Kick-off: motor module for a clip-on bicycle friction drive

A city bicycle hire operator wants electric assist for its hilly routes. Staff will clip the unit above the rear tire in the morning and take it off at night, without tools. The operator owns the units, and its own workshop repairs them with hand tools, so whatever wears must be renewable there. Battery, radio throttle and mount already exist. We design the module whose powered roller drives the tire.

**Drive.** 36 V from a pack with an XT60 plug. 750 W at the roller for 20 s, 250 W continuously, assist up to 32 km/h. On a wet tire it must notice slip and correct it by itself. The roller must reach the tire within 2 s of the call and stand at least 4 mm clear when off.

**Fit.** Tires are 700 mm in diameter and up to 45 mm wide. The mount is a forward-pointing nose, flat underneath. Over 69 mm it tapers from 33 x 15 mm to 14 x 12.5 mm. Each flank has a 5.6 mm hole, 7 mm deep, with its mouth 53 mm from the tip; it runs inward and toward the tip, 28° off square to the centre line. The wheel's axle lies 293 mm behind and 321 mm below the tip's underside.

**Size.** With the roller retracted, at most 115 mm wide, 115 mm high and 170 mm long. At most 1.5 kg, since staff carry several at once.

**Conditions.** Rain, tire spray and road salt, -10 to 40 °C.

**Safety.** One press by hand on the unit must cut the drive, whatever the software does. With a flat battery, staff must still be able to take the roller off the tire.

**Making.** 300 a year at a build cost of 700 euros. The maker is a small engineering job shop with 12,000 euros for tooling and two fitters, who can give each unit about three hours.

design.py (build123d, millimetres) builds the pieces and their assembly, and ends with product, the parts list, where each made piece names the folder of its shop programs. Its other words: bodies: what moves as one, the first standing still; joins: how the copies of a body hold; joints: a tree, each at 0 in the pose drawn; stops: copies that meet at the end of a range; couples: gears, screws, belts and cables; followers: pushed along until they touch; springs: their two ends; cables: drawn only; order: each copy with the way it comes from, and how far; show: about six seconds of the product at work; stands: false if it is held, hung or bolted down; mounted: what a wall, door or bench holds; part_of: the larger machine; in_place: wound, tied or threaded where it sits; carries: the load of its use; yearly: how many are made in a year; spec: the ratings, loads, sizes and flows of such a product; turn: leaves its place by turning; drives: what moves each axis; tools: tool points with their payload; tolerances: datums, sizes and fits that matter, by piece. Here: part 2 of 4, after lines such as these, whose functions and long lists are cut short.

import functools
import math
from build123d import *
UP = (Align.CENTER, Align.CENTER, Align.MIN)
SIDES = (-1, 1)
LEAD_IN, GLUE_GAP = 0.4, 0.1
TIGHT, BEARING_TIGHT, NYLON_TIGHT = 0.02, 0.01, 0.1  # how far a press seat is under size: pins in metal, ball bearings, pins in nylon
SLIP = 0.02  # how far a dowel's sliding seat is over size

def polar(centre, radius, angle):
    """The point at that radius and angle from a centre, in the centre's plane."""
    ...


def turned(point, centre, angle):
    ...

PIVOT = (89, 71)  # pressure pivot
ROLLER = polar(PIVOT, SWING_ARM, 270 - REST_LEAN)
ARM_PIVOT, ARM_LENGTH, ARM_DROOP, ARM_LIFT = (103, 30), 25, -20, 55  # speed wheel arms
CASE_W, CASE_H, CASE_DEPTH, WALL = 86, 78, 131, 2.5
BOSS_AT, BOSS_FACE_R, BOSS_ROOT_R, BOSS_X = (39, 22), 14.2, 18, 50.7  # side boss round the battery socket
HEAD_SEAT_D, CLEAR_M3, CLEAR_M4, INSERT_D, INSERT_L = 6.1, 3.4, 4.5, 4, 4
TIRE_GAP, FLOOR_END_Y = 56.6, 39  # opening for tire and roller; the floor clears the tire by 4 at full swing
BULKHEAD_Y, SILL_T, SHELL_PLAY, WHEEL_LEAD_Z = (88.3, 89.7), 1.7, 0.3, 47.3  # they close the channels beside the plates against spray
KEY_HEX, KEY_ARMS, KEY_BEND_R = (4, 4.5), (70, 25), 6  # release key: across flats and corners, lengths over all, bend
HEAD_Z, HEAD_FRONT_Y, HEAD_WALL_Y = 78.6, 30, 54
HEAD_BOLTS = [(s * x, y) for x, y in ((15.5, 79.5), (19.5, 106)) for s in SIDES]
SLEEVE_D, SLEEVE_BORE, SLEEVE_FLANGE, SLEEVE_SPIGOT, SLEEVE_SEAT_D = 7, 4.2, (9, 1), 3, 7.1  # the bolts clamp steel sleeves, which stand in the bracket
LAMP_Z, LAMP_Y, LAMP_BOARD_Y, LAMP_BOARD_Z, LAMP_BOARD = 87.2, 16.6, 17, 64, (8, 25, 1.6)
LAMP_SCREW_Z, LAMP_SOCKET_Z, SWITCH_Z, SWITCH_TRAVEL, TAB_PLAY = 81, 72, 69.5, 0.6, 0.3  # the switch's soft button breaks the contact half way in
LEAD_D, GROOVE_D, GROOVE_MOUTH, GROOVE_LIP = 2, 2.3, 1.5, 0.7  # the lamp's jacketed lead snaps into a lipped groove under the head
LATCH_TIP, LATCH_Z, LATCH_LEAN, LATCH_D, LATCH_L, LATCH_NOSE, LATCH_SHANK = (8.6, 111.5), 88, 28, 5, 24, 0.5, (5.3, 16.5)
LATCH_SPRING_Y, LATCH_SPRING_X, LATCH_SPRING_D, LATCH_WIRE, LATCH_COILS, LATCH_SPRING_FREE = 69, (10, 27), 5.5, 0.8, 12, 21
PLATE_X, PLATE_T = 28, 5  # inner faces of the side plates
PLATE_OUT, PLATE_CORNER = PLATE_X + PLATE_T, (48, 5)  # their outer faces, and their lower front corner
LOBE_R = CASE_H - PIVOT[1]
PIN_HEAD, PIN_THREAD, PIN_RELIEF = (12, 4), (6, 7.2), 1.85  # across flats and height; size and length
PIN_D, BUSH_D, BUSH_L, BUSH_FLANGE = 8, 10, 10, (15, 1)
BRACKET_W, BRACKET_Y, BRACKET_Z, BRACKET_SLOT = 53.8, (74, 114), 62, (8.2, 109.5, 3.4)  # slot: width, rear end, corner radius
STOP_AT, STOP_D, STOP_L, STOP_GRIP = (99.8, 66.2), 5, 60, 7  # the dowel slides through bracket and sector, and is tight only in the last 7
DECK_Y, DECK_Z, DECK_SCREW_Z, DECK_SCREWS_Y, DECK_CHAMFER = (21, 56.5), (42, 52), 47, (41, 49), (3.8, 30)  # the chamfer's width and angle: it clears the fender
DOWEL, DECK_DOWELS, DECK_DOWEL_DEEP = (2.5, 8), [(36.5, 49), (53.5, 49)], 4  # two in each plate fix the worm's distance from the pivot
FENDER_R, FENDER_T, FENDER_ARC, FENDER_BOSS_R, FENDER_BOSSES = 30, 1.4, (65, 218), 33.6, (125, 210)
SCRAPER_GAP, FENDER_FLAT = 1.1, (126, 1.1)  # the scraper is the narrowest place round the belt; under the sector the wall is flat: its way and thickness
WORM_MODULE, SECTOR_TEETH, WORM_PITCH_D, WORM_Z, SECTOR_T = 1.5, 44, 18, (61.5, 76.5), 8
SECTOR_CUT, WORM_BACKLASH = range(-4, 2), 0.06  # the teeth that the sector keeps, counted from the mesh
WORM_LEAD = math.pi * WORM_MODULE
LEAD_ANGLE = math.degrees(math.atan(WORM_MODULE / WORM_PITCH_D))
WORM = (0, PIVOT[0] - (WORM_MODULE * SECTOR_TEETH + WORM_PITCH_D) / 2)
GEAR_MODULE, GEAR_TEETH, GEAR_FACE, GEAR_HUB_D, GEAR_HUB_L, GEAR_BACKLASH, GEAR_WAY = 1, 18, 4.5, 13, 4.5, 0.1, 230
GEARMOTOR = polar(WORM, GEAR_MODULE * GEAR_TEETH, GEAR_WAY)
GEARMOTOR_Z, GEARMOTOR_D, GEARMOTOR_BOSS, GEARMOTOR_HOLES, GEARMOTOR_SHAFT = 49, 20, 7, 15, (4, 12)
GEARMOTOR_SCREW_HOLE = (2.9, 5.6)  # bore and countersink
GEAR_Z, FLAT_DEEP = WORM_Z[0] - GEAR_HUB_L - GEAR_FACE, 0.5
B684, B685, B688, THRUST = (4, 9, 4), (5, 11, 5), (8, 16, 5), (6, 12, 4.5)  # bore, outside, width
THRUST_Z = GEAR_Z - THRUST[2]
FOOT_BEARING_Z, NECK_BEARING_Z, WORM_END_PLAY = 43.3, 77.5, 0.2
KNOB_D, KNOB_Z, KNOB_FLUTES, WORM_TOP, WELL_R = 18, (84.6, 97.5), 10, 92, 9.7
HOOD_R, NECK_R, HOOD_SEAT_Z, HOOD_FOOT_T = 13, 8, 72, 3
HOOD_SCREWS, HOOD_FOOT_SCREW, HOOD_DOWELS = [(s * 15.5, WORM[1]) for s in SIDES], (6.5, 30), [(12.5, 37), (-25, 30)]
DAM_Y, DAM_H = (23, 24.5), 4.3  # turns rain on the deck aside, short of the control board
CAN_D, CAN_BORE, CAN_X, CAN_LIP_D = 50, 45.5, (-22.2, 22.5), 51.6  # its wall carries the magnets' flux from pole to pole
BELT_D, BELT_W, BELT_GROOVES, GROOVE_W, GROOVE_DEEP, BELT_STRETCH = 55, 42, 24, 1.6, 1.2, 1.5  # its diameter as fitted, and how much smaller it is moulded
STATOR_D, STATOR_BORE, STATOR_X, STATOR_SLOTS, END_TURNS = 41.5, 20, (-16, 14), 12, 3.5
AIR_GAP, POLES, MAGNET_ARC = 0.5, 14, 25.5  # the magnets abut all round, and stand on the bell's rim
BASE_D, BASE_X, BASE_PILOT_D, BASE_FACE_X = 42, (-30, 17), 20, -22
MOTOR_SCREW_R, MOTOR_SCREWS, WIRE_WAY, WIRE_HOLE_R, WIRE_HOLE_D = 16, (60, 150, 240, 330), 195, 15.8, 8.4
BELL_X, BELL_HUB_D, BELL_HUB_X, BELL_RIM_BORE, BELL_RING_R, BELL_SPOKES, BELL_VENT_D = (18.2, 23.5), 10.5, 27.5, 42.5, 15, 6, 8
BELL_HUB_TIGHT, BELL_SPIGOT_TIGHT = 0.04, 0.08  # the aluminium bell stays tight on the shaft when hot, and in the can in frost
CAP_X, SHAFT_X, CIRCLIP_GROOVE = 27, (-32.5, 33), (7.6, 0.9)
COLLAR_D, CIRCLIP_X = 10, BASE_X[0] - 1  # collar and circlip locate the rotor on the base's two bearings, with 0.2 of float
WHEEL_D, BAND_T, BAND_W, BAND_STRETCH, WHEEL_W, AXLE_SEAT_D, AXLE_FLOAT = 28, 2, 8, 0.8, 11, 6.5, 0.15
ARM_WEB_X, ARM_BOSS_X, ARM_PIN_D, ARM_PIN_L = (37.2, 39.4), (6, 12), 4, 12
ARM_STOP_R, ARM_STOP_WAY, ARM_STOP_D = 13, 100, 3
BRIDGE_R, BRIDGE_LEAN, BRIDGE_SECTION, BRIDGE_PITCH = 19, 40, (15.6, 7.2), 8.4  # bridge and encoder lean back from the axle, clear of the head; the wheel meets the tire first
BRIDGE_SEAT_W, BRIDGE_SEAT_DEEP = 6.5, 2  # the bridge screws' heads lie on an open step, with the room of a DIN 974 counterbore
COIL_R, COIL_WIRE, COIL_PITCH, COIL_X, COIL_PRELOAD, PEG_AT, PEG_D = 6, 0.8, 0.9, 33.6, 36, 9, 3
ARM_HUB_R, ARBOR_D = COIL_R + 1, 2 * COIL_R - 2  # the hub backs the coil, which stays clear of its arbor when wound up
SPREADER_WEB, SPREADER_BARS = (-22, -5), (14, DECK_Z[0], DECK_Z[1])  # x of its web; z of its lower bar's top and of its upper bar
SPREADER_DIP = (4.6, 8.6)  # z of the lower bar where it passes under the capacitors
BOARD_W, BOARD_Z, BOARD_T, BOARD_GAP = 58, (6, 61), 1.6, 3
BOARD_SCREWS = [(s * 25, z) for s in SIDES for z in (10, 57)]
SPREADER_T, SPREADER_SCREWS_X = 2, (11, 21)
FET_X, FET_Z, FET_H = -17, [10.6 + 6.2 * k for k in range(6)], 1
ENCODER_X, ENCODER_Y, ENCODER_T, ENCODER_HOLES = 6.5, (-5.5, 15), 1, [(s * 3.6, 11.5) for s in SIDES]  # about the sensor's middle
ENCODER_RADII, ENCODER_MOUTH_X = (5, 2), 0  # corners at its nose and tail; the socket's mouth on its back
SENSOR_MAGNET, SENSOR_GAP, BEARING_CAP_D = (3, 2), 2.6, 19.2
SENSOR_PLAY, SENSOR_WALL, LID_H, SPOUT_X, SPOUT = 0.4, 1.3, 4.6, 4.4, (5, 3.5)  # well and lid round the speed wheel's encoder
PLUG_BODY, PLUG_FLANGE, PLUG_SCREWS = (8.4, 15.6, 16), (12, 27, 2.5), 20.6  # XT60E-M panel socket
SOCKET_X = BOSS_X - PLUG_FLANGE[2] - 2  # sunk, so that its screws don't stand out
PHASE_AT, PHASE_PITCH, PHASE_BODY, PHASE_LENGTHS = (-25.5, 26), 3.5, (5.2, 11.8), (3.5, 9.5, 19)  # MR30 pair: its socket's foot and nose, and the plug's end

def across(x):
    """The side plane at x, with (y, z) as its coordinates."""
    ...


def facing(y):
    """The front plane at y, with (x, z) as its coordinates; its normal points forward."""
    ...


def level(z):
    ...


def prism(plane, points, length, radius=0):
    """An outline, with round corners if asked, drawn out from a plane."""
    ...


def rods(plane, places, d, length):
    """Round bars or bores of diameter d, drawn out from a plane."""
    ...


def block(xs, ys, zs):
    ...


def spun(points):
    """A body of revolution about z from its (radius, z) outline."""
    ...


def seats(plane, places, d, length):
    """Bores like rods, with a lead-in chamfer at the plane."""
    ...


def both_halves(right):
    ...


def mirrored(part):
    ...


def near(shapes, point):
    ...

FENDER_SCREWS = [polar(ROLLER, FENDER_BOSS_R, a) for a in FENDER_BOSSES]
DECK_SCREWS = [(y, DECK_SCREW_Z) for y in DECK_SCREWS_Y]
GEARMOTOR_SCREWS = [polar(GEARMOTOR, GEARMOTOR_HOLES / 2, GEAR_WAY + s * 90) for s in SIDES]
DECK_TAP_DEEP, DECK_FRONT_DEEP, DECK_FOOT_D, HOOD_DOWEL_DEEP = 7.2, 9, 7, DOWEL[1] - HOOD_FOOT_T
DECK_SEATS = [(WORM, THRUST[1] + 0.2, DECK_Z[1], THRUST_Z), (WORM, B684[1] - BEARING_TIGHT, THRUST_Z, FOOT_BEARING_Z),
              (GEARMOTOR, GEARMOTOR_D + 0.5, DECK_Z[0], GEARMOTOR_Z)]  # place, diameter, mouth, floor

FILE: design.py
def make_gear_deck():
    low, top = DECK_Z
    with BuildPart() as deck:
        (front, rear), (wide, angle) = DECK_Y, DECK_CHAMFER
        add(prism(across(-PLATE_X), [(front, low), (rear - wide, low), (rear, low + wide / math.tan(math.radians(angle))), (rear, top), (front, top)], 2 * PLATE_X))
        for place, d, mouth, floor in DECK_SEATS:
            add(seats(level(mouth), [place], d, floor - mouth), mode=Mode.SUBTRACT)
        for places, d, floor in (([WORM], DECK_FOOT_D, low), ([GEARMOTOR], GEARMOTOR_BOSS + 0.1, low), ([*HOOD_SCREWS, HOOD_FOOT_SCREW], 3, low)):
            add(rods(level(top), places, d, floor - top), mode=Mode.SUBTRACT)
        add(seats(level(top), HOOD_DOWELS, DOWEL[0] - TIGHT, -HOOD_DOWEL_DEEP), mode=Mode.SUBTRACT)
        add(rods(level(top), HOOD_DOWELS, DOWEL[0] - 0.2, low - top), mode=Mode.SUBTRACT)
        with Locations(*[(*p, top) for p in GEARMOTOR_SCREWS]):
            CounterSinkHole(*[d / 2 for d in GEARMOTOR_SCREW_HOLE], counter_sink_angle=90)
        for s in SIDES:
            add(rods(across(s * PLATE_X), DECK_SCREWS, 4, -s * DECK_TAP_DEEP), mode=Mode.SUBTRACT)
            add(seats(across(s * PLATE_X), DECK_DOWELS, DOWEL[0] - TIGHT, -s * DECK_DOWEL_DEEP), mode=Mode.SUBTRACT)
        add(rods(facing(DECK_Y[0]), [(x, DECK_SCREW_Z) for x in SPREADER_SCREWS_X], 3, -DECK_FRONT_DEEP), mode=Mode.SUBTRACT)
    return deck.part


def bracket_plan():
    """A fork, open to the front, that takes the sector."""
    with BuildSketch() as plan:
        with Locations((0, sum(BRACKET_Y) / 2)):
            Rectangle(BRACKET_W, BRACKET_Y[1] - BRACKET_Y[0])
        with Locations((0, BRACKET_SLOT[1])):
            RectangleRounded(BRACKET_SLOT[0], 50, BRACKET_SLOT[2], align=(Align.CENTER, Align.MAX), mode=Mode.SUBTRACT)
        fillet([v for v in plan.vertices() if v.Y in BRACKET_Y], 2)
    return plan.sketch


def make_pivot_bracket():
    half = BRACKET_W / 2
    with BuildPart() as bracket:
        extrude(Pos(0, 0, BRACKET_Z) * bracket_plan(), HEAD_Z - BRACKET_Z, dir=(0, 0, 1))
        for s in SIDES:
            add(seats(across(s * half), [PIVOT], BUSH_D - TIGHT, -s * half), mode=Mode.SUBTRACT)
        add(seats(across(-half), [STOP_AT], STOP_D + SLIP, BRACKET_W - STOP_GRIP), mode=Mode.SUBTRACT)
        add(seats(across(half), [STOP_AT], STOP_D - TIGHT, -STOP_GRIP), mode=Mode.SUBTRACT)
        add(seats(level(HEAD_Z), HEAD_BOLTS, SLEEVE_SEAT_D, -SLEEVE_SPIGOT), mode=Mode.SUBTRACT)
        add(rods(level(HEAD_Z), HEAD_BOLTS, 4, BRACKET_Z - HEAD_Z), mode=Mode.SUBTRACT)
    return bracket.part


PIN_SHANK = 2 * PLATE_OUT + 0.3  # the nut seats on its shoulder, and leaves the bushes free
PIN_PROFILE = [(PIN_D - 0.04, 0), (PIN_D - 0.04, PIN_SHANK - 0.3), (PIN_D - 0.64, PIN_SHANK), (4.6, PIN_SHANK), (4.6, PIN_SHANK + PIN_RELIEF),
               (PIN_THREAD[0], PIN_SHANK + PIN_RELIEF), (PIN_THREAD[0], PIN_SHANK + PIN_THREAD[1] - 0.7), (4.6, PIN_SHANK + PIN_THREAD[1])]


def lathe_part(outside, inside=()):
    """A turned piece from the (diameter, z) points of its outside and its bore, both with z rising."""
    inside = inside or [(0, outside[0][1]), (0, outside[-1][1])]
    return spun([(d / 2, z) for d, z in (*outside, *reversed(inside))])


def make_pivot_pin():
    with BuildPart() as pin:
        add(lathe_part(PIN_PROFILE))
        with BuildSketch():
            RegularPolygon(PIN_HEAD[0] / 2, 6, major_radius=False)
        extrude(amount=-PIN_HEAD[1])
    return pin.part


SOCKET_SCREWS = [(BOSS_AT[0], BOSS_AT[1] + s * PLUG_SCREWS / 2) for s in SIDES]


def under_sector(radius, half):
    """What lies beyond a flat at that radius from the roller, toward the sector."""
    corners = [(radius, -10), (radius + 5, -10), (radius + 5, 10), (radius, 10)]
    return prism(across(-half), [turned((ROLLER[0] + r, ROLLER[1] + t), ROLLER, FENDER_FLAT[0]) for r, t in corners], 2 * half)


def make_fender():
    half, outer, mouth = PLATE_X, FENDER_R + FENDER_T, FENDER_ARC[1]
    y, z = BOSS_AT
    behind, edge = y + PLUG_BODY[0] / 2 + SHELL_PLAY, PLATE_CORNER[0] - 0.5
    with BuildPart() as fork:  # carries the battery socket, which slides in from the front with its wires
        with BuildSketch(across(SOCKET_X)):
            with Locations(BOSS_AT):
                RectangleRounded(*PLUG_FLANGE[:2], 5)
        extrude(amount=-9)
        add(block((half, SOCKET_X), (0, y - 4), (0, CASE_H)), mode=Mode.SUBTRACT)
        add(block((half, SOCKET_X), (0, behind), (z - PLUG_BODY[1] / 2 - SHELL_PLAY, z + PLUG_BODY[1] / 2 + SHELL_PLAY)), mode=Mode.SUBTRACT)
        root = [(half - 4, behind), (SOCKET_X - 6.2, behind), (SOCKET_X - 6.2, edge), (half, edge), (half, edge + 8), (half - 4, edge + 8)]
        add(prism(level(z - 11), root, 22))
        add(rods(across(SOCKET_X), SOCKET_SCREWS, 1.8, -9), mode=Mode.SUBTRACT)
    with BuildPart() as bore:
        add(rods(across(-half), [ROLLER], 2 * FENDER_R, 2 * half))
        add(under_sector(FENDER_R - FENDER_FLAT[1], SECTOR_T / 2 + 2.2), mode=Mode.SUBTRACT)
    with BuildPart() as fender:
        with BuildSketch(across(-half)):
            with Locations(ROLLER):
                Circle(outer)
            Polygon(ROLLER, *[polar(ROLLER, 60, a) for a in (FENDER_ARC[0], 120, 180, mouth)], align=None, mode=Mode.INTERSECT)
        extrude(amount=2 * half)
        for s in SIDES:
            add(rods(across(s * half), FENDER_SCREWS, 6.6, -s * 9.5))
        add(fork.part)
        add([bore.part, under_sector(FENDER_R, SECTOR_T / 2 + 0.8)], mode=Mode.SUBTRACT)
        # The scraper's face is raked, and runs on as an apron to the floor's edge: what it takes off the belt is thrown clear
        scraper = [polar(ROLLER, BELT_D / 2 + SCRAPER_GAP, mouth + a) for a in (2, -1)]
        add(prism(across(-half), [*scraper, polar(ROLLER, outer - 0.2, mouth - 7), (FLOOR_END_Y + 0.4, WALL), (FLOOR_END_Y + 0.4, 0.7)], 2 * half))
        for s in SIDES:
            add(rods(across(s * half), FENDER_SCREWS, 2.3, -s * 9.5), mode=Mode.SUBTRACT)
    return fender.part


# ======================================================================== worm drive

def tooth_outline(module, teeth, backlash, way):
    """One involute tooth of 20 degrees pressure angle, pointing that way: root, flank, tip, flank, root."""
    pitch = module * teeth / 2
    base, root, tip = pitch * math.cos(math.radians(20)), pitch - 1.25 * module, pitch + module
    involute = lambda r: math.degrees(math.tan(math.acos(base / r)) - math.acos(base / r))
    half = lambda r: math.degrees((math.pi * module / 2 - backlash) / (2 * pitch)) + involute(pitch) - involute(max(r, base))
    radii = [max(root, base) + (tip - max(root, base)) * k / 4 for k in range(5)]
    flanks = [[polar((0, 0), r, way + s * half(r)) for r in radii] for s in SIDES]
    foot = [polar((0, 0), root - 0.5, way + s * half(root)) for s in SIDES]
    with BuildSketch() as tooth:
        with BuildLine():
            for flank in flanks:
                Spline(*flank)
            ThreePointArc(flanks[0][-1], polar((0, 0), tip, way), flanks[1][-1])
            Polyline(flanks[1][0], foot[1], foot[0], flanks[0][0])
        make_face()
    return tooth.sketch


SECTOR_PITCH = 360 / SECTOR_TEETH
SECTOR_TIP_R, SECTOR_ROOT_R = WORM_MODULE * (SECTOR_TEETH / 2 + 1), WORM_MODULE * (SECTOR_TEETH / 2 - 1.25)
SECTOR_STOP = (STOP_AT[0] - PIVOT[0], STOP_AT[1] - PIVOT[1])
SECTOR_BACKLASH, SECTOR_BORE = 0.1, PIN_D + 0.03


@functools.cache
def sector_blank():
    """The sector before hobbing, about the pivot; the mesh lies at 180 degrees."""
    first, last = (180 - SECTOR_PITCH * k for k in (SECTOR_CUT[-1] + 0.36, SECTOR_CUT[0] - 0.4))
    rim = [polar((0, 0), SECTOR_TIP_R, a) for a in (first, 190, last)]
    back = [polar((0, 0), 28, last), (-13, -8), (0, -9), (SECTOR_STOP[0] + 4.6, -9), (SECTOR_STOP[0] + 4.6, 0), (5, LOBE_R), (-24, LOBE_R)]
    with BuildSketch() as blank:
        with BuildLine():
            ThreePointArc(*rim)
            Polyline(rim[2], *back, rim[0])
        make_face()
        fillet([near(blank.vertices(), (*p, 0)) for p in back], 3)
    return blank.sketch


def make_sector():
    twist = math.degrees(SECTOR_T * math.tan(math.radians(LEAD_ANGLE)) / (WORM_MODULE * SECTOR_TEETH / 2))
    with BuildPart() as sector:
        extrude(sector_blank(), SECTOR_T, dir=(0, 0, 1))
        Cylinder(SECTOR_ROOT_R, SECTOR_T, align=UP, mode=Mode.INTERSECT)
        for k in SECTOR_CUT:  # helical, right-handed like the worm
            ends = [Pos(0, 0, z) * tooth_outline(WORM_MODULE, SECTOR_TEETH, SECTOR_BACKLASH, 180 - k * SECTOR_PITCH + s * twist / 2) for s, z in zip(SIDES, (0, SECTOR_T))]
            loft([end.face() for end in ends], ruled=True)
        add(seats(Plane.XY, [(0, 0)], SECTOR_BORE, SECTOR_T), mode=Mode.SUBTRACT)
        add(seats(Plane.XY, [SECTOR_STOP], STOP_D + SLIP, SECTOR_T), mode=Mode.SUBTRACT)
    return sector.part


WORM_D, WORM_ROOT_D = WORM_PITCH_D + 2 * WORM_MODULE, WORM_PITCH_D - 2.5 * WORM_MODULE
WORM_GROOVE_FLOOR = WORM_LEAD / 2 + WORM_BACKLASH - 2.5 * WORM_MODULE * math.tan(math.radians(20))
WORM_GROOVE_Z = PIVOT[1] + WORM_LEAD * (GEAR_WAY - 90) / 360  # where the groove passes the side of the flats
WORM_SEATS = [(B684[0], FOOT_BEARING_Z, THRUST_Z - 0.6), (THRUST[0] - 0.02, THRUST_Z - 0.6, WORM_Z[0]), (B685[0], NECK_BEARING_Z - WORM_END_PLAY, WORM_TOP)]  # diameter, from, to
WORM_FLATS = [(THRUST[0] / 2 - FLAT_DEEP, WORM_Z[0] - GEAR_HUB_L - 0.8, WORM_Z[0] - 0.3), (B685[0] / 2 - FLAT_DEEP, KNOB_Z[0], WORM_TOP + 1)]


def worm_profile(stock=0):
    (foot, z0, z1), (seat, _, z2), (neck, z3, z4) = [(d + stock, a, b) for d, a, b in WORM_SEATS]
    return [(foot - 0.6, z0), (foot, z0 + 0.3), (foot, z1), (seat - 0.6, z1), (seat, z1 + 0.3), (seat, z2), (WORM_D - 3, z2), (WORM_D, z2 + 1.5),
            (WORM_D, WORM_Z[1] - 1.5), (WORM_D - 3, WORM_Z[1]), (6.8, WORM_Z[1]), (6.8, z3), (neck, z3), (neck, z4 - 0.4), (neck - 0.8, z4)]


def make_worm():
    start, deep = WORM_GROOVE_Z - 4 * WORM_LEAD, (WORM_D - WORM_ROOT_D) / 2 + 0.5
    mouth = WORM_GROOVE_FLOOR / 2 + deep * math.tan(math.radians(20))
    with BuildPart() as turn:
        with BuildLine() as path:
            Helix(WORM_LEAD, WORM_LEAD, WORM_PITCH_D / 2, center=(0, 0, start))
        with BuildSketch(Plane.XZ):
            Polygon((WORM_ROOT_D / 2, start - WORM_GROOVE_FLOOR / 2), (WORM_ROOT_D / 2 + deep, start - mouth),
                    (WORM_ROOT_D / 2 + deep, start + mouth), (WORM_ROOT_D / 2, start + WORM_GROOVE_FLOOR / 2), align=None)
        sweep(path=path.line, is_frenet=True)
    with BuildPart() as worm:
        add(lathe_part(worm_profile()))
        for k in range(1, 6):
            add(Pos(0, 0, k * WORM_LEAD) * turn.part, mode=Mode.SUBTRACT)
        for x, low, high in WORM_FLATS:
            add(block((x, 4), (-4, 4), (low, high)), mode=Mode.SUBTRACT)
    return worm.part


GEAR_D, GEAR_H = GEAR_MODULE * (GEAR_TEETH + 2), GEAR_FACE + GEAR_HUB_L
SET_SCREW_Z = GEAR_FACE + GEAR_HUB_L / 2
WORM_GEAR_BORE, MOTOR_GEAR_BORE = THRUST[0], GEARMOTOR_SHAFT[0] + 0.02


def transfer_gear(bore):
    with BuildPart() as gear:
        with BuildSketch():
            Circle(GEAR_MODULE * (GEAR_TEETH / 2 - 1.25))
            with PolarLocations(0, GEAR_TEETH):
                add(tooth_outline(GEAR_MODULE, GEAR_TEETH, GEAR_BACKLASH, 0))
        extrude(amount=GEAR_FACE)
        Cylinder(GEAR_HUB_D / 2, GEAR_H, align=UP)
        add(seats(level(GEAR_H), [(0, 0)], bore, -GEAR_H), mode=Mode.SUBTRACT)
        add(rods(Plane.YZ, [(0, SET_SCREW_Z)], 3, GEAR_HUB_D), mode=Mode.SUBTRACT)
    return gear.part


def make_worm_gear():
    return transfer_gear(WORM_GEAR_BORE)


def make_motor_gear():
    return transfer_gear(MOTOR_GEAR_BORE)


NYLON_SEAT_D = B685[1] - TIGHT


def make_worm_housing():
    floor, gears_top, seat, reach, window = DECK_Z[1], WORM_Z[0] + 0.5, NYLON_SEAT_D / 2, PLATE_X - SHELL_PLAY, SECTOR_T / 2 + 0.6
    with BuildPart() as hood:
        add(spun([(0, floor), (HOOD_R, floor), (HOOD_R, WORM_Z[1] + 0.8), (HOOD_R - 1, WORM_Z[1] + 1.8), (NECK_R, WORM_Z[1] + 1.8),
                  (NECK_R, KNOB_Z[0] - 0.6), (0, KNOB_Z[0] - 0.6)]).moved(Pos(*WORM)))
        add(rods(level(floor), [GEARMOTOR], GEAR_D + 4, gears_top + 1.5 - floor))
        add(prism(level(floor), [(-reach, DAM_Y[0]), (19, DAM_Y[0]), (19, 51), (-19, 51), (-reach, 40)], HOOD_FOOT_T, 2))
        add(block((-reach, reach), DAM_Y, (floor, floor + DAM_H)))
        add(rods(level(floor), HOOD_SCREWS, 6.8, HOOD_SEAT_Z - floor))
        add(rods(level(floor), [GEARMOTOR], GEAR_D + 1.2, gears_top - floor), mode=Mode.SUBTRACT)
        add(spun([(0, floor), (WORM_D / 2 + 0.6, floor), (WORM_D / 2 + 0.6, WORM_Z[1] - 0.7), (WORM_D / 2 - 0.6, WORM_Z[1] + 0.5), (seat + LEAD_IN, WORM_Z[1] + 0.5),
                  (seat, NECK_BEARING_Z), (seat, NECK_BEARING_Z + B685[2]), (4.5, NECK_BEARING_Z + B685[2]), (4.5, KNOB_Z[0]), (0, KNOB_Z[0])]).moved(Pos(*WORM)), mode=Mode.SUBTRACT)
        add(rods(across(-window), [PIVOT], 2 * SECTOR_TIP_R + 1.4, 2 * window), mode=Mode.SUBTRACT)
        add(block((-window, window), (WORM[1], PIVOT[0]), (floor, gears_top)), mode=Mode.SUBTRACT)  # the sector's window is open down to the foot
        add(rods(level(floor), [*HOOD_SCREWS, HOOD_FOOT_SCREW], CLEAR_M3, HOOD_SEAT_Z - floor), mode=Mode.SUBTRACT)
        add(rods(level(HOOD_SEAT_Z), HOOD_SCREWS, 6, 8), mode=Mode.SUBTRACT)
        add(seats(level(floor), HOOD_DOWELS, DOWEL[0] + SLIP, HOOD_FOOT_T), mode=Mode.SUBTRACT)
    return hood.part


def make_knob():
    height, socket = KNOB_Z[1] - KNOB_Z[0], WORM_TOP - KNOB_Z[0]
    with BuildPart() as knob:
        Cylinder(KNOB_D / 2, height, align=UP)
        chamfer(knob.edges().group_by(Axis.Z)[-1], 1.2)
        with BuildSketch():
            with PolarLocations(KNOB_D / 2 + 0.8, KNOB_FLUTES):
                Circle(1.9)
        extrude(amount=height, mode=Mode.SUBTRACT)
        with BuildSketch():  # bonded on the worm's flatted end
            Circle((B685[0] + GLUE_GAP) / 2)
            with Locations((WORM_FLATS[1][0] + GLUE_GAP / 2, 0)):
                Rectangle(2, 6, align=(Align.MIN, Align.CENTER), mode=Mode.SUBTRACT)
        extrude(amount=socket, mode=Mode.SUBTRACT)
        with BuildSketch(level(height)):  # a 4 mm hex key turns it when the well hides the flutes
            RegularPolygon(2.1, 6, major_radius=False)
        extrude(amount=-4, mode=Mode.SUBTRACT)
    return knob.part


# ======================================================================== roller motor, about its axis with z as the product's x

BASE_OUTSIDE = [(BASE_PILOT_D - 0.63, BASE_X[0]), (BASE_PILOT_D - 0.03, BASE_X[0] + 0.3), (BASE_PILOT_D - 0.03, -PLATE_X), (BASE_D, -PLATE_X), (BASE_D, BASE_FACE_X),
                (23, BASE_FACE_X), (23, STATOR_X[0]), (STATOR_BORE - 0.04, STATOR_X[0]), (STATOR_BORE - 0.04, BASE_X[1] - 0.5), (STATOR_BORE - 1.04, BASE_X[1])]
BASE_WAY_D, BASE_SEAT_D = 14, B688[1] - BEARING_TIGHT
BASE_INSIDE = [(BASE_SEAT_D + 0.6, BASE_X[0]), (BASE_SEAT_D, BASE_X[0] + 0.3), (BASE_SEAT_D, BASE_X[0] + B688[2]), (BASE_WAY_D, BASE_X[0] + B688[2]),
               (BASE_WAY_D, BASE_X[1] - B688[2]), (BASE_SEAT_D, BASE_X[1] - B688[2]), (BASE_SEAT_D, BASE_X[1] - 0.3), (BASE_SEAT_D + 0.6, BASE_X[1])]


def make_motor_base():
    with BuildPart() as base:
        add(lathe_part(BASE_OUTSIDE, BASE_INSIDE))
        for ways, radius, d in ((MOTOR_SCREWS, MOTOR_SCREW_R, 4), ([WIRE_WAY], WIRE_HOLE_R, WIRE_HOLE_D)):
            add(rods(level(-PLATE_X), [polar((0, 0), radius, a) for a in ways], d, BASE_FACE_X + PLATE_X), mode=Mode.SUBTRACT)
    return base.part


CAN_OUTSIDE = [(CAN_LIP_D - 0.6, CAN_X[0]), (CAN_LIP_D, CAN_X[0] + 0.3), (CAN_LIP_D, -BELT_W / 2), (CAN_D, -BELT_W / 2), (CAN_D, CAN_X[1] - 0.3), (CAN_D - 0.6, CAN_X[1])]
CAN_INSIDE = [(CAN_BORE, CAN_X[0]), (CAN_BORE, CAN_X[1] - 0.3), (CAN_BORE + 0.6, CAN_X[1])]


def make_rotor_can():
    with BuildPart() as can:
        add(lathe_part(CAN_OUTSIDE, CAN_INSIDE))
    return can.part


BELL_BORE, BELL_SPIGOT_D = B688[0] - BELL_HUB_TIGHT, CAN_BORE + BELL_SPIGOT_TIGHT
BELL_OUTSIDE = [(BELL_SPIGOT_D - 1, STATOR_X[1]), (BELL_SPIGOT_D, STATOR_X[1] + 0.5), (BELL_SPIGOT_D, CAN_X[1]),
                (CAN_D - 0.2, CAN_X[1]), (CAN_D - 0.2, BELL_X[1]), (BELL_HUB_D, BELL_X[1]), (BELL_HUB_D, BELL_HUB_X)]
BELL_INSIDE = [(BELL_RIM_BORE + 0.4, STATOR_X[1]), (BELL_RIM_BORE, STATOR_X[1] + 0.2), (BELL_RIM_BORE, BELL_X[0]),
               (BELL_BORE + 2 * LEAD_IN, BELL_X[0]), (BELL_BORE, BELL_X[0] + LEAD_IN), (BELL_BORE, BELL_HUB_X)]
CAP_SCREWS = [polar((0, 0), BELL_RING_R, 360 * k / BELL_SPOKES) for k in range(BELL_SPOKES)]
BELL_VENTS = [turned(p, (0, 0), 180 / BELL_SPOKES) for p in CAP_SCREWS]


def make_end_bell():
    with BuildPart() as bell:
        add(lathe_part(BELL_OUTSIDE, BELL_INSIDE))
        for places, d in ((CAP_SCREWS, 3), (BELL_VENTS, BELL_VENT_D)):
            add(rods(level(BELL_X[0]), places, d, BELL_X[1] - BELL_X[0]), mode=Mode.SUBTRACT)
    return bell.part


MAGNET_SEAT_D = SENSOR_MAGNET[0] + 0.05
SHAFT_OUTSIDE = [(B688[0] - 0.8, SHAFT_X[0]), (B688[0], SHAFT_X[0] + 0.4), (B688[0], CIRCLIP_X), (CIRCLIP_GROOVE[0], CIRCLIP_X),
                 (CIRCLIP_GROOVE[0], CIRCLIP_X + CIRCLIP_GROOVE[1]), (B688[0], CIRCLIP_X + CIRCLIP_GROOVE[1]), (B688[0], BASE_X[1]), (COLLAR_D, BASE_X[1]),
                 (COLLAR_D, BELL_X[0]), (B688[0], BELL_X[0]), (B688[0], SHAFT_X[1] - 0.4), (B688[0] - 0.8, SHAFT_X[1])]


def make_motor_shaft():
    with BuildPart() as shaft:
        add(lathe_part(SHAFT_OUTSIDE))
        add(rods(level(SHAFT_X[1]), [(0, 0)], MAGNET_SEAT_D, -SENSOR_MAGNET[1]), mode=Mode.SUBTRACT)
    return shaft.part


def make_drive_belt():
    """As moulded: it is stretched 3% onto the primed can and bonded there, between the can's lip and the cap."""
    with BuildPart() as belt:
        with BuildSketch():
            Circle((BELT_D - BELT_STRETCH) / 2)
            Circle((CAN_D - BELT_STRETCH) / 2, mode=Mode.SUBTRACT)
            with PolarLocations((BELT_D - BELT_STRETCH) / 2, BELT_GROOVES):
                SlotOverall(2 * GROOVE_DEEP, GROOVE_W, mode=Mode.SUBTRACT)
        extrude(amount=BELT_W / 2, both=True)
    return belt.part


def make_roller_cap():
    """Covers the belt's right edge. Its ribs are a fan: they draw air through stator and bell, and throw it out at the open rim."""
    face, rim = BELL_X[1] + 1.5, BELT_D / 2 - 0.9
    with BuildPart() as cap:
        add(spun([(BELL_HUB_D / 2 + 0.15, BELL_X[1]), (CAN_D / 2 + 0.15, BELL_X[1]), (CAN_D / 2 + 0.15, BELT_W / 2 + 0.1), (rim, BELT_W / 2 + 0.1),
                  (rim, face), (8, face), (8, CAP_X), (BELL_HUB_D / 2 + 0.15, CAP_X)]))
        with BuildSketch(level(face)):
            with PolarLocations(7, BELL_SPOKES):
                Rectangle(rim - 7.2, 2.4, align=(Align.MIN, Align.CENTER))
            with Locations(*CAP_SCREWS):
                Circle(4.2)
        extrude(amount=CAP_X - face)
        add(rods(level(BELL_X[1]), BELL_VENTS, BELL_VENT_D - 1.2, 1.5), mode=Mode.SUBTRACT)
        with Locations(*[(*p, CAP_X) for p in CAP_SCREWS]):
            CounterSinkHole(CLEAR_M3 / 2, 3.36, counter_sink_angle=90)
    return cap.part


def make_bearing_cap():
    """Keeps the shaft's outer bearing in, and holds the encoder board off the magnet."""
    with BuildPart() as cap:
        with BuildSketch():
            Circle(BEARING_CAP_D / 2)
            with Locations((0, ENCODER_Y[1])):
                RectangleRounded(2 * ENCODER_X, ENCODER_Y[1], 2, align=(Align.CENTER, Align.MAX))
            Circle(B688[1] / 2 - 1, mode=Mode.SUBTRACT)
            with Locations(*ENCODER_HOLES):
                Circle(1.2, mode=Mode.SUBTRACT)
        extrude(amount=SENSOR_GAP)
    return cap.part


TOOTH_W, YOKE_R, SHOE_T = 3.6, 12.5, 1.3


def make_stator_core():
    with BuildPart() as core:
        with BuildSketch(level(STATOR_X[0])):
            Circle(STATOR_D / 2)
            Circle(STATOR_D / 2 - SHOE_T, mode=Mode.SUBTRACT)
            with PolarLocations(STATOR_D / 2, STATOR_SLOTS, 180 / STATOR_SLOTS):
                Rectangle(4, 1.8, mode=Mode.SUBTRACT)
            with PolarLocations(STATOR_D / 2 - 5.5, STATOR_SLOTS):
                Rectangle(9, TOOTH_W)
            Circle(YOKE_R)
            Circle(STATOR_BORE / 2, mode=Mode.SUBTRACT)
        extrude(amount=STATOR_X[1] - STATOR_X[0])
    return core.part


def make_stator_winding():
    length, middle = STATOR_X[1] - STATOR_X[0], sum(STATOR_X) / 2
    with BuildPart() as coil:
        for radius, width in ((YOKE_R + 0.2, 6.4), (STATOR_D / 2 - SHOE_T - 0.7, 9.2)):
            with BuildSketch(across(radius)):
                with Locations((0, middle)):
                    RectangleRounded(width, length + 2 * END_TURNS, 3)
        loft()
        add(block((0, STATOR_D), (-TOOTH_W / 2, TOOTH_W / 2), STATOR_X), mode=Mode.SUBTRACT)
    with BuildPart() as winding:
        with PolarLocations(0, STATOR_SLOTS):
            add(coil.part)
        add(lathe_part([(35, STATOR_X[0] - END_TURNS - 0.6), (35, STATOR_X[0] - 2)], [(29, STATOR_X[0] - END_TURNS - 0.6), (29, STATOR_X[0] - 2)]))  # the coils' links
    return winding.part

def make_rotor_magnet():
    with BuildPart() as magnet:
        with BuildSketch(Plane.XZ):
            Polygon(*[(r, z) for r, z in zip([STATOR_D / 2 + AIR_GAP, CAN_BORE / 2 - 0.02, CAN_BORE / 2 - 0.02, STATOR_D / 2 + AIR_GAP], [STATOR_X[0]] * 2 + [STATOR_X[1]] * 2)], align=None)
        revolve(axis=Axis.Z, revolution_arc=MAGNET_ARC)
    return magnet.part


# ======================================================================== speed wheel; the arms are built about their pivot

WHEEL_ON_ARM = (ARM_LENGTH, 0)


def from_axle(side, up):
    """A place on an arm, so far to the side of the axle and so far from it toward the bridge."""
    return turned((ARM_LENGTH + side, up), WHEEL_ON_ARM, -BRIDGE_LEAN)


WHEEL_SENSOR_SCREWS = [from_axle(*p) for p in ENCODER_HOLES]
BRIDGE_SCREWS = [from_axle(s * BRIDGE_PITCH / 2, BRIDGE_R) for s in SIDES]
LID_X, SPOUT_AT = ARM_BOSS_X[1] + SENSOR_GAP + ENCODER_T, from_axle(-SPOUT_X, 0)


def sensor_room(x, grow, length):
    """The outline of the wheel's encoder board, grown by so much, drawn out from x."""
    with BuildPart() as room:
        with BuildSketch(across(x)):
            with Locations(Location(WHEEL_ON_ARM, -BRIDGE_LEAN)):
                add(encoder_outline(grow))
        extrude(amount=length)
    return room.part


def arm(s):
    boss, web = [s * x for x in ARM_BOSS_X], [s * x for x in ARM_WEB_X]
    cross = (12, 16.5)  # where the arm steps in behind the roller
    half, top = BRIDGE_SECTION[0] / 2, BRIDGE_R + BRIDGE_SECTION[1] / 2
    short = math.degrees(0.2 / ARM_STOP_R)
    stop_slot = Edge.make_three_point_arc(*[polar((0, 0), ARM_STOP_R, ARM_STOP_WAY - a) for a in (short, ARM_LIFT / 2, ARM_LIFT - short)])
    peg = (PEG_AT, -COIL_R - COIL_WIRE / 2 - PEG_D / 2)
    with BuildPart() as part:
        with BuildSketch(across(web[0])):
            Circle(ARM_HUB_R)
            SlotArc(stop_slot, ARM_STOP_D + 4.2)
            Polygon((0, 0), polar((0, 0), ARM_STOP_R, ARM_STOP_WAY - ARM_LIFT - 10), polar((0, 0), ARM_STOP_R, ARM_STOP_WAY + 10), align=None)
            Polygon((0, -ARM_HUB_R), (peg[0] - 1, peg[1] - 2), (peg[0] + 2, peg[1] - 2), (cross[1], -3.5), (cross[1], 3.5), (0, ARM_HUB_R), align=None)
            SlotArc(stop_slot, ARM_STOP_D + 0.4, mode=Mode.SUBTRACT)
        extrude(amount=web[1] - web[0])
        add(rods(across(web[0]), [(0, 0)], ARBOR_D, s * (PLATE_OUT + 0.3) - web[0]))  # arbor of the spring
        add(rods(across(web[0]), [peg], PEG_D, -s * 2.5))
        add(block((boss[1], web[0]), cross, (-3.5, 3.5)))
        cheek = [(cross[0], -4.5), (ARM_LENGTH, -7), from_axle(half - 0.3, 0), from_axle(half, top), from_axle(-half, top), from_axle(0.3 - half, 2), (cross[0], 5)]
        add(prism(across(boss[0]), cheek, boss[1] - boss[0], 3))
        add(rods(across(boss[0]), [WHEEL_ON_ARM], B685[1] + 4.8, boss[1] - boss[0]))
        if s > 0:  # the encoder lies in a walled well
            add(sensor_room(boss[0], SENSOR_PLAY + SENSOR_WALL, LID_X - boss[0]))
            add(sensor_room(boss[1], SENSOR_PLAY, LID_X - boss[1]), mode=Mode.SUBTRACT)
        add(seats(across(s * (PLATE_OUT + 0.3)), [(0, 0)], ARM_PIN_D + 0.3, s * 10), mode=Mode.SUBTRACT)
        add(seats(across(boss[0]), [WHEEL_ON_ARM], NYLON_SEAT_D, s * B685[2]), mode=Mode.SUBTRACT)
        add(rods(across(boss[0]), [WHEEL_ON_ARM], B685[1] - 2, boss[1] - boss[0]), mode=Mode.SUBTRACT)
        if s > 0:
            add(rods(across(boss[1]), WHEEL_SENSOR_SCREWS, 5, SENSOR_GAP))
            add(rods(across(boss[0]), WHEEL_SENSOR_SCREWS, 1.8, LID_X - boss[0]), mode=Mode.SUBTRACT)
            add(rods(across(boss[0]), BRIDGE_SCREWS, INSERT_D, boss[1] - boss[0]), mode=Mode.SUBTRACT)
        else:
            add(rods(across(boss[0]), BRIDGE_SCREWS, CLEAR_M3, boss[1] - boss[0]), mode=Mode.SUBTRACT)
            step = both_halves([(half + 1, BRIDGE_R - BRIDGE_SEAT_W / 2), (half + 1, top + 1)])
            add(prism(across(boss[1]), [from_axle(*p) for p in step], BRIDGE_SEAT_DEEP), mode=Mode.SUBTRACT)
    return part.part


def make_left_arm():
    return arm(-1)


def make_right_arm():
    return arm(1)


def make_sensor_lid():
    """Shuts the encoder's well and clamps its board. It is threaded on the lead; rim and spout are sealed with silicone."""
    with BuildPart() as lid:
        add(sensor_room(LID_X, SENSOR_PLAY + SENSOR_WALL, LID_H))
        fillet(lid.edges().group_by(Axis.X)[-1], 0.8)
        add(sensor_room(LID_X, SENSOR_PLAY, LID_H - SENSOR_WALL), mode=Mode.SUBTRACT)
        add(rods(across(LID_X), WHEEL_SENSOR_SCREWS, 5, LID_H))
        add(rods(across(LID_X + LID_H), [SPOUT_AT], *SPOUT))
        add(rods(across(LID_X), WHEEL_SENSOR_SCREWS, 2.5, LID_H), mode=Mode.SUBTRACT)
        add(seats(across(LID_X + LID_H - SENSOR_WALL), [SPOUT_AT], GROOVE_D, SENSOR_WALL + SPOUT[1]), mode=Mode.SUBTRACT)
    return lid.part


def make_arm_bridge():
    with BuildPart() as bridge:
        with BuildSketch(Plane.YZ):
            with Locations(from_axle(0, BRIDGE_R)):
                RectangleRounded(*BRIDGE_SECTION, 3, rotation=-BRIDGE_LEAN)
            with Locations(*BRIDGE_SCREWS):
                Circle(CLEAR_M3 / 2, mode=Mode.SUBTRACT)
        extrude(amount=ARM_BOSS_X[0], both=True)
    return bridge.part


def make_speed_wheel():
    bed, half, bore = WHEEL_D - 2 * BAND_T + BAND_STRETCH, WHEEL_W / 2, AXLE_SEAT_D - 0.06
    rim = [(bed + 2, -half), (bed + 2, -BAND_W / 2), (bed, -BAND_W / 2), (bed, BAND_W / 2), (bed + 2, BAND_W / 2), (bed + 2, half)]
    with BuildPart() as wheel:
        add(lathe_part(rim, [(bore + 0.8, -half), (bore, 0.4 - half), (bore, half - 0.4), (bore + 0.8, half)]))
        with BuildSketch():
            with PolarLocations(7.6, 6):
                Circle(2.4)
        extrude(amount=half, both=True, mode=Mode.SUBTRACT)
    return wheel.part


def make_wheel_band():
    """As cut: it is stretched 3% onto the wheel."""
    with BuildPart() as band:
        Cylinder(WHEEL_D / 2, BAND_W)
        Cylinder(WHEEL_D / 2 - BAND_T, BAND_W, mode=Mode.SUBTRACT)
    return band.part


AXLE_SHOULDER = ARM_BOSS_X[0] - AXLE_FLOAT  # a short bridge can't preload the bearings
AXLE_OUTSIDE = [(B685[0] - 0.6, -ARM_BOSS_X[1]), (B685[0], 0.3 - ARM_BOSS_X[1]), (B685[0], -AXLE_SHOULDER), (AXLE_SEAT_D, -AXLE_SHOULDER),
                (AXLE_SEAT_D, AXLE_SHOULDER), (B685[0], AXLE_SHOULDER), (B685[0], ARM_BOSS_X[1] - 0.3), (B685[0] - 0.6, ARM_BOSS_X[1])]


def make_wheel_axle():
    with BuildPart() as axle:
        add(lathe_part(AXLE_OUTSIDE))
        add(rods(level(ARM_BOSS_X[1]), [(0, 0)], MAGNET_SEAT_D, -SENSOR_MAGNET[1]), mode=Mode.SUBTRACT)
    return axle.part


COIL_FROM = ARM_STOP_WAY + math.degrees(math.acos((COIL_R + COIL_WIRE / 2 + ARM_STOP_D / 2) / ARM_STOP_R))  # the fixed leg lies on the stop pin
COIL_ANGLE, COIL_LEGS = 3 * 360 + 270 - COIL_FROM, (14, PEG_AT + 2.5)
COIL_END_X = COIL_X + COIL_PITCH * COIL_ANGLE / 360
COIL_START = (COIL_X, *polar((0, 0), COIL_R, COIL_FROM))
COIL_TIPS = [(COIL_X, *polar(COIL_START[1:], COIL_LEGS[0], COIL_FROM - 90)), (COIL_END_X, COIL_LEGS[1], -COIL_R)]


@functools.cache
def make_right_arm_spring():
    with BuildPart() as spring:
        turns = Plane((COIL_X, 0, 0), x_dir=(0, *COIL_START[1:]), z_dir=(1, 0, 0)) * Edge.make_helix(COIL_PITCH, COIL_END_X - COIL_X, COIL_R)
        with BuildLine() as path:
            leg = Line(COIL_TIPS[0], turns @ 0)
            add(turns)
            Line(turns @ 1, COIL_TIPS[1])
        with BuildSketch(Plane(COIL_TIPS[0], z_dir=leg % 0)):
            Circle(COIL_WIRE / 2)
        sweep(path=path.wire())
    return spring.part


def make_left_arm_spring():
    return mirrored(make_right_arm_spring())


# ======================================================================== latch

LATCH_OUTSIDE = [(LATCH_D - 2 * LATCH_NOSE, 0), (LATCH_D, LATCH_NOSE), (LATCH_D, LATCH_SHANK[1] - 0.5), LATCH_SHANK, (LATCH_SHANK[0], LATCH_L - 0.3), (LATCH_SHANK[0] - 0.6, LATCH_L)]


def make_latch_pin():
    with BuildPart() as pin:
        add(lathe_part(LATCH_OUTSIDE))
    return pin.part


def make_latch_spring():
    with BuildPart() as spring:
        Cylinder(LATCH_SPRING_D / 2, LATCH_SPRING_X[1] - LATCH_SPRING_X[0], align=UP)
        Cylinder(LATCH_SPRING_D / 2 - LATCH_WIRE, LATCH_SPRING_X[1] - LATCH_SPRING_X[0], align=UP, mode=Mode.SUBTRACT)
    return spring.part


# ======================================================================== boards

PHASE_PADS = [(PHASE_AT[0], PHASE_AT[1] + k * PHASE_PITCH) for k in (-1, 0, 1)]  # (x, z) on the control board
BATTERY_PADS = [(18, BOSS_AT[1] + s * 3.6) for s in SIDES]  # minus, plus
# Mouths of the JST SH sockets, and the way that each faces. They lie on the board's front, and no two have the same number of pins.
SOCKETS = {"thermistor": ((-28, 36), 180), "lamp": ((15, 60), 90), "wheel sensor": ((28, 26.8), 0), "rotor sensor": ((28, 18.3), 0), "gearmotor": ((8, 12), 270)}
STANDOFF_D, WIRE_PAD_D, PHASE_PAD_D, PHASE_PIN_D = 4.2, 3, 1.9, 1.6


def make_control_board():
    """Seen from the power stage's side, which faces the rear: its x is the product's -x, its y the product's z."""
    with BuildPart() as board:
        with BuildSketch():
            with Locations((0, sum(BOARD_Z) / 2)):
                RectangleRounded(BOARD_W, BOARD_Z[1] - BOARD_Z[0], 3)
            with Locations(*BOARD_SCREWS):
                Circle(1.6, mode=Mode.SUBTRACT)
            for pads, d in ((PHASE_PADS, PHASE_PAD_D), (BATTERY_PADS, WIRE_PAD_D)):
                with Locations(*[(-x, z) for x, z in pads]):
                    Circle(d / 2, mode=Mode.SUBTRACT)
        extrude(amount=BOARD_T)
    return board.part


def make_lamp_board():
    with BuildPart() as board:
        with BuildSketch():
            with Locations((0, LAMP_BOARD_Z + LAMP_BOARD[1] / 2)):
                RectangleRounded(*LAMP_BOARD[:2], 1)
            with Locations((0, LAMP_SCREW_Z)):
                Circle(1.2, mode=Mode.SUBTRACT)
            with Locations(*[(s * 1.27, LAMP_Z) for s in SIDES]):
                Circle(0.45, mode=Mode.SUBTRACT)
        extrude(amount=LAMP_BOARD[2])
    return board.part


def encoder_outline(grow=0):
    with BuildSketch() as outline:
        with Locations((0, sum(ENCODER_Y) / 2)):
            Rectangle(2 * (ENCODER_X + grow), ENCODER_Y[1] - ENCODER_Y[0] + 2 * grow)
        for end, radius in zip((0, -1), ENCODER_RADII):
            fillet(outline.vertices().group_by(Axis.Y)[end], radius + grow)
    return outline.sketch


def make_encoder_board():
    with BuildPart() as board:
        with BuildSketch():
            add(encoder_outline())
            with Locations(*ENCODER_HOLES):
                Circle(1.2, mode=Mode.SUBTRACT)
        extrude(amount=ENCODER_T)
    return board.part


@functools.cache
def spreader_outline():
    half, (left, right), (low, bar0, bar1), ear = BOARD_W / 2, SPREADER_WEB, SPREADER_BARS, 20.8
    corners = [(-half, BOARD_Z[0]), (right - 7, BOARD_Z[0]), (right - 4, SPREADER_DIP[0]), (ear - 4, SPREADER_DIP[0]), (ear - 1, BOARD_Z[0]), (half, BOARD_Z[0]), (half, low),
               (ear, low), (ear - 7, SPREADER_DIP[1]), (right, SPREADER_DIP[1]), (right, bar0), (half, bar0), (half, BOARD_Z[1]), (ear, BOARD_Z[1]),
               (ear, bar1), (-ear, bar1), (-ear, BOARD_Z[1]), (-half, BOARD_Z[1]), (-half, bar0), (left, bar0), (left, low), (-half, low)]
    with BuildSketch() as flat:
        Polygon(*corners, align=None)
        fillet(flat.vertices(), 2)
        with Locations(*BOARD_SCREWS):
            Circle(STANDOFF_D / 2, mode=Mode.SUBTRACT)
        with Locations(*[(x, DECK_SCREW_Z) for x in SPREADER_SCREWS_X]):
            Circle(CLEAR_M3 / 2, mode=Mode.SUBTRACT)
    return flat.sketch


def make_heat_spreader():
    with BuildPart() as spreader:
        extrude(spreader_outline(), SPREADER_T, dir=(0, 0, 1))
    return spreader.part


# ======================================================================== bought parts

def make_gap_pad():
    with BuildPart() as pad:
        Box(7, FET_Z[-1] - FET_Z[0] + 6, BOARD_GAP - FET_H + 0.5, align=UP)  # the transistors squeeze it by a fifth
    return pad.part


def hex_socket(z, across_flats, deep):
    with BuildPart() as socket:
        with BuildSketch(level(z)):
            RegularPolygon(across_flats / 2, 6, major_radius=False, rotation=30)
        extrude(amount=-deep)
    return socket.part


def shank(d, length):
    return [(0, -length), (0.38 * d, -length), (d / 2, 0.12 * d - length)]


@functools.cache
def cap_screw(d, length):
    head, key = {2: (3.8, 1.5), 3: (5.5, 2.5), 4: (7, 3)}[d]
    with BuildPart() as screw:
        add(spun([*shank(d, length), (d / 2, 0), (head / 2, 0), (head / 2, 0.9 * d), (head / 2 - 0.1 * d, d), (0, d)]))
        add(hex_socket(d, key, 0.55 * d), mode=Mode.SUBTRACT)
    return screw.part


@functools.cache
def sunk_screw(d, length):
    with BuildPart() as screw:
        add(spun([*shank(d, length), (d / 2, -0.62 * d), (1.12 * d, 0), (0, 0)]))
        add(hex_socket(0, {2.5: 1.5, 3: 2, 4: 2.5}[d], 0.44 * d), mode=Mode.SUBTRACT)
    return screw.part


def button_screw(length):
    with BuildPart() as screw:
        add(spun([*shank(3, length), (1.5, 0), (2.85, 0), (2.85, 0.25), (2.2, 1.1), (1.3, 1.65), (0, 1.65)]))
        add(hex_socket(1.65, 2, 1), mode=Mode.SUBTRACT)
    return screw.part


def set_screw(length):
    with BuildPart() as screw:
        add(spun([*shank(3, length), (1.5, 0), (0, 0)]))
        add(hex_socket(0, 1.5, 1.2), mode=Mode.SUBTRACT)
    return screw.part


@functools.cache
def tapping_screw(d, length):
    head, high = 0.95 * d, 0.83 * d
    with BuildPart() as screw:
        add(spun([(0, -length), (0.1 * d, -length), (d / 2, 0.8 * d - length), (d / 2, 0), (head, 0), (head, 0.58 * high), (0.65 * head, high), (0, high)]))
        with BuildSketch(level(high)):
            Rectangle(head, 0.2 * d)
            Rectangle(0.2 * d, head)
        extrude(amount=-high / 2, mode=Mode.SUBTRACT)
    return screw.part


def pin(d, length):
    edge = min(0.1 * d, 0.1 * length)
    return lathe_part([(d - 2 * edge, 0), (d, edge), (d, length - edge), (d - 2 * edge, length)])


def ring(bore, outside, low, high):
    return lathe_part([(outside, low), (outside, high)], [(bore, low), (bore, high)])


@functools.cache
def inner_ring(size):
    return ring(size[0], size[0] + 0.32 * (size[1] - size[0]), 0, size[2])


@functools.cache
def outer_ring(size):
    """With its shields or seals, and its balls."""
    bore, outside, width = size
    land, shield = outside - 0.3 * (outside - bore), bore + 0.32 * (outside - bore) + 0.1
    return lathe_part([(outside, 0), (outside, width)], [(land, 0), (land, 0.3), (shield, 0.3), (shield, width - 0.3), (land, width - 0.3), (land, width)])


def make_thrust_race():
    """Housing washer, cage and balls."""
    with BuildPart() as race:
        add(ring(THRUST[0] + 0.2, THRUST[1], 0, 1.4))
        add(ring(THRUST[0] + 0.4, THRUST[1] - 0.4, 1.9, 2.6))
        with Locations((0, 0, THRUST[2] / 2)):
            with PolarLocations((THRUST[0] + THRUST[1]) / 4, 9):
                Sphere(1)
    return race.part


def make_thrust_washer():
    return ring(THRUST[0], THRUST[1] - 0.2, THRUST[2] / 2 + 1, THRUST[2])


def make_pivot_bush():
    flange, t = BUSH_FLANGE
    return lathe_part([(BUSH_D - 0.9, t - BUSH_L), (BUSH_D, t + 0.8 - BUSH_L), (BUSH_D, 0), (flange, 0), (flange, t)], [(PIN_D, t - BUSH_L), (PIN_D, t - 0.3), (PIN_D + 0.6, t)])


def make_flange_nut():
    with BuildPart() as nut:
        with BuildSketch():
            RegularPolygon(5, 6, major_radius=False)
        extrude(amount=6)
        Cone(15.1, 4.75, 6, align=UP, mode=Mode.INTERSECT)
        add(spun([(0, 0), (7.1, 0), (7.1, 1.1), (4.9, 2), (0, 2)]))
        Cylinder(3, 6, align=UP, mode=Mode.SUBTRACT)
    return nut.part


def make_circlip():
    inner = CIRCLIP_GROOVE[0] / 2
    with BuildPart() as clip:
        with BuildSketch():
            with Locations((0, 0.3)):
                Circle(inner + 1.2)
            with Locations((-2.1, -2.3), (2.1, -2.3)):
                Rectangle(2.4, 7, align=(Align.CENTER, Align.MAX))
            Circle(inner + 3.2, mode=Mode.INTERSECT)
            Circle(inner, mode=Mode.SUBTRACT)
            Rectangle(1.8, 10, align=(Align.CENTER, Align.MAX), mode=Mode.SUBTRACT)
            with Locations((-2.1, -5.4), (2.1, -5.4)):
                Circle(0.6, mode=Mode.SUBTRACT)
        extrude(amount=0.8)
    return clip.part


def make_release_key():
    """Its long arm lies along x, its short arm along -y."""
    flats, corners = KEY_HEX
    long, short = [length - flats / 2 for length in KEY_ARMS]
    with BuildPart() as key:
        with BuildLine() as path:
            FilletPolyline((long, 0), (0, 0), (0, -short), radius=KEY_BEND_R)
        with BuildSketch(Plane((long, 0, 0), z_dir=(-1, 0, 0))):
            RegularPolygon(flats / 2, 6, major_radius=False)
            Circle(corners / 2, mode=Mode.INTERSECT)
        sweep(path=path.wire())
    return key.part


GEARBOX_L, GEARMOTOR_L = 18, 41.5


def make_gearmotor():
    with BuildPart() as motor:
        add(lathe_part([(GEARMOTOR_D, -GEARBOX_L), (GEARMOTOR_D, -0.3), (GEARMOTOR_D - 0.6, 0), (GEARMOTOR_BOSS, 0), (GEARMOTOR_BOSS, 1)]))
        with BuildSketch(level(-GEARBOX_L)):
            Circle(GEARMOTOR_D / 2 - 0.1)
            Rectangle(GEARMOTOR_D, 15.4, mode=Mode.INTERSECT)
        extrude(amount=GEARBOX_L - GEARMOTOR_L)
        add(lathe_part([(9, -GEARMOTOR_L - 3.8), (9, -GEARMOTOR_L - 2), (GEARMOTOR_D - 1, -GEARMOTOR_L - 2), (GEARMOTOR_D - 1, -GEARMOTOR_L - 1), (6, -GEARMOTOR_L - 1), (6, -GEARMOTOR_L)]))  # encoder
        add(rods(Plane.XY, [(s * GEARMOTOR_HOLES / 2, 0) for s in SIDES], 2.5, -4), mode=Mode.SUBTRACT)
        Cylinder(GEARMOTOR_SHAFT[0] / 2 + 0.05, 8, mode=Mode.SUBTRACT)
    return motor.part


def make_gearmotor_shaft():
    d, length = GEARMOTOR_SHAFT
    with BuildPart() as shaft:
        add(lathe_part([(d, -4), (d, length - 0.3), (d - 0.6, length)]))
        add(block((d / 2 - FLAT_DEEP, d), (-d, d), (3, length)), mode=Mode.SUBTRACT)
    return shaft.part


def make_battery_socket():
    wide, long, deep = PLUG_BODY
    face = PLUG_FLANGE[2]
    with BuildPart() as socket:
        with BuildSketch():
            RectangleRounded(*PLUG_FLANGE[:2], 5)
            with GridLocations(0, PLUG_SCREWS, 1, 2):
                Circle(1.2, mode=Mode.SUBTRACT)
        extrude(amount=face)
        add(block((-wide / 2, wide / 2), (-long / 2, long / 2), (face - deep, 0)))
        add(prism(level(face), [(-3.4, -4.8), (-1.2, -7), (1.2, -7), (3.4, -4.8), (3.4, 7), (-3.4, 7)], -8), mode=Mode.SUBTRACT)  # keyed mouth
        add(rods(level(face - 1.5), [(0, s * 3.6) for s in SIDES], 3.5, -deep - 2))
    return socket.part


def phase_nose(plane, length, tight=0):
    """The nose of the MR30 socket, keyed by two bevels."""
    wide, long = [(size - tight) / 2 - 0.7 for size in PHASE_BODY]
    return prism(plane, [(-wide, -long), (wide, -long), (wide, long - 1), (wide - 1, long), (1 - wide, long), (-wide, long - 1)], length)


def make_phase_socket():
    foot, nose, _ = PHASE_LENGTHS
    with BuildPart() as socket:
        with BuildSketch():
            RectangleRounded(*PHASE_BODY, 1)
        extrude(amount=foot)
        add(phase_nose(level(foot), nose - foot))
        add(rods(Plane.XY, [(0, k * PHASE_PITCH) for k in (-1, 0, 1)], PHASE_PIN_D, -BOARD_T - 1))
    return socket.part


def make_phase_plug():
    foot, nose, end = PHASE_LENGTHS
    with BuildPart() as plug:
        with BuildSketch(level(foot)):
            RectangleRounded(*PHASE_BODY, 1)
        extrude(amount=end - foot)
        add(phase_nose(level(foot), nose - foot, 2 * TIGHT), mode=Mode.SUBTRACT)
    return plug.part


def make_lamp():
    with BuildPart() as lamp:
        with BuildSketch(Plane.XZ):
            with BuildLine():
                Polyline((0, 8.6), (0, 0), (2.9, 0), (2.9, 1), (2.5, 1), (2.5, 6.1))
                RadiusArc((2.5, 6.1), (0, 8.6), -2.5)
            make_face()
        revolve(axis=Axis.Z)
        with Locations(*[(s * 1.27, 0, -2) for s in SIDES]):
            Box(0.5, 0.5, 4)
    return lamp.part


TACT_SWITCH_W = 6  # body, both ways
TACT_SWITCH_H = 5  # height of the button's top over the board
TACT_SWITCH_HB = 3.5  # height of the body over the board
TACT_SWITCH_BUTTON = 3.5  # button diameter
TACT_SWITCH_RIM = 5  # height of the button's round part; below H if a square head for a cap stands on it
TACT_SWITCH_SQ = 0.0  # side of the square head, 0 if none
TACT_SWITCH_PX = 8  # terminals apart along x, middle of hole or pad
TACT_SWITCH_PY = 4.5  # terminals apart along y
TACT_SWITCH_LEG = 0.7  # terminal width
TACT_SWITCH_PIN = 0  # terminal length below the board's top, 0 for surface mount
TACT_SWITCH_SPAN = 9  # width over the terminals
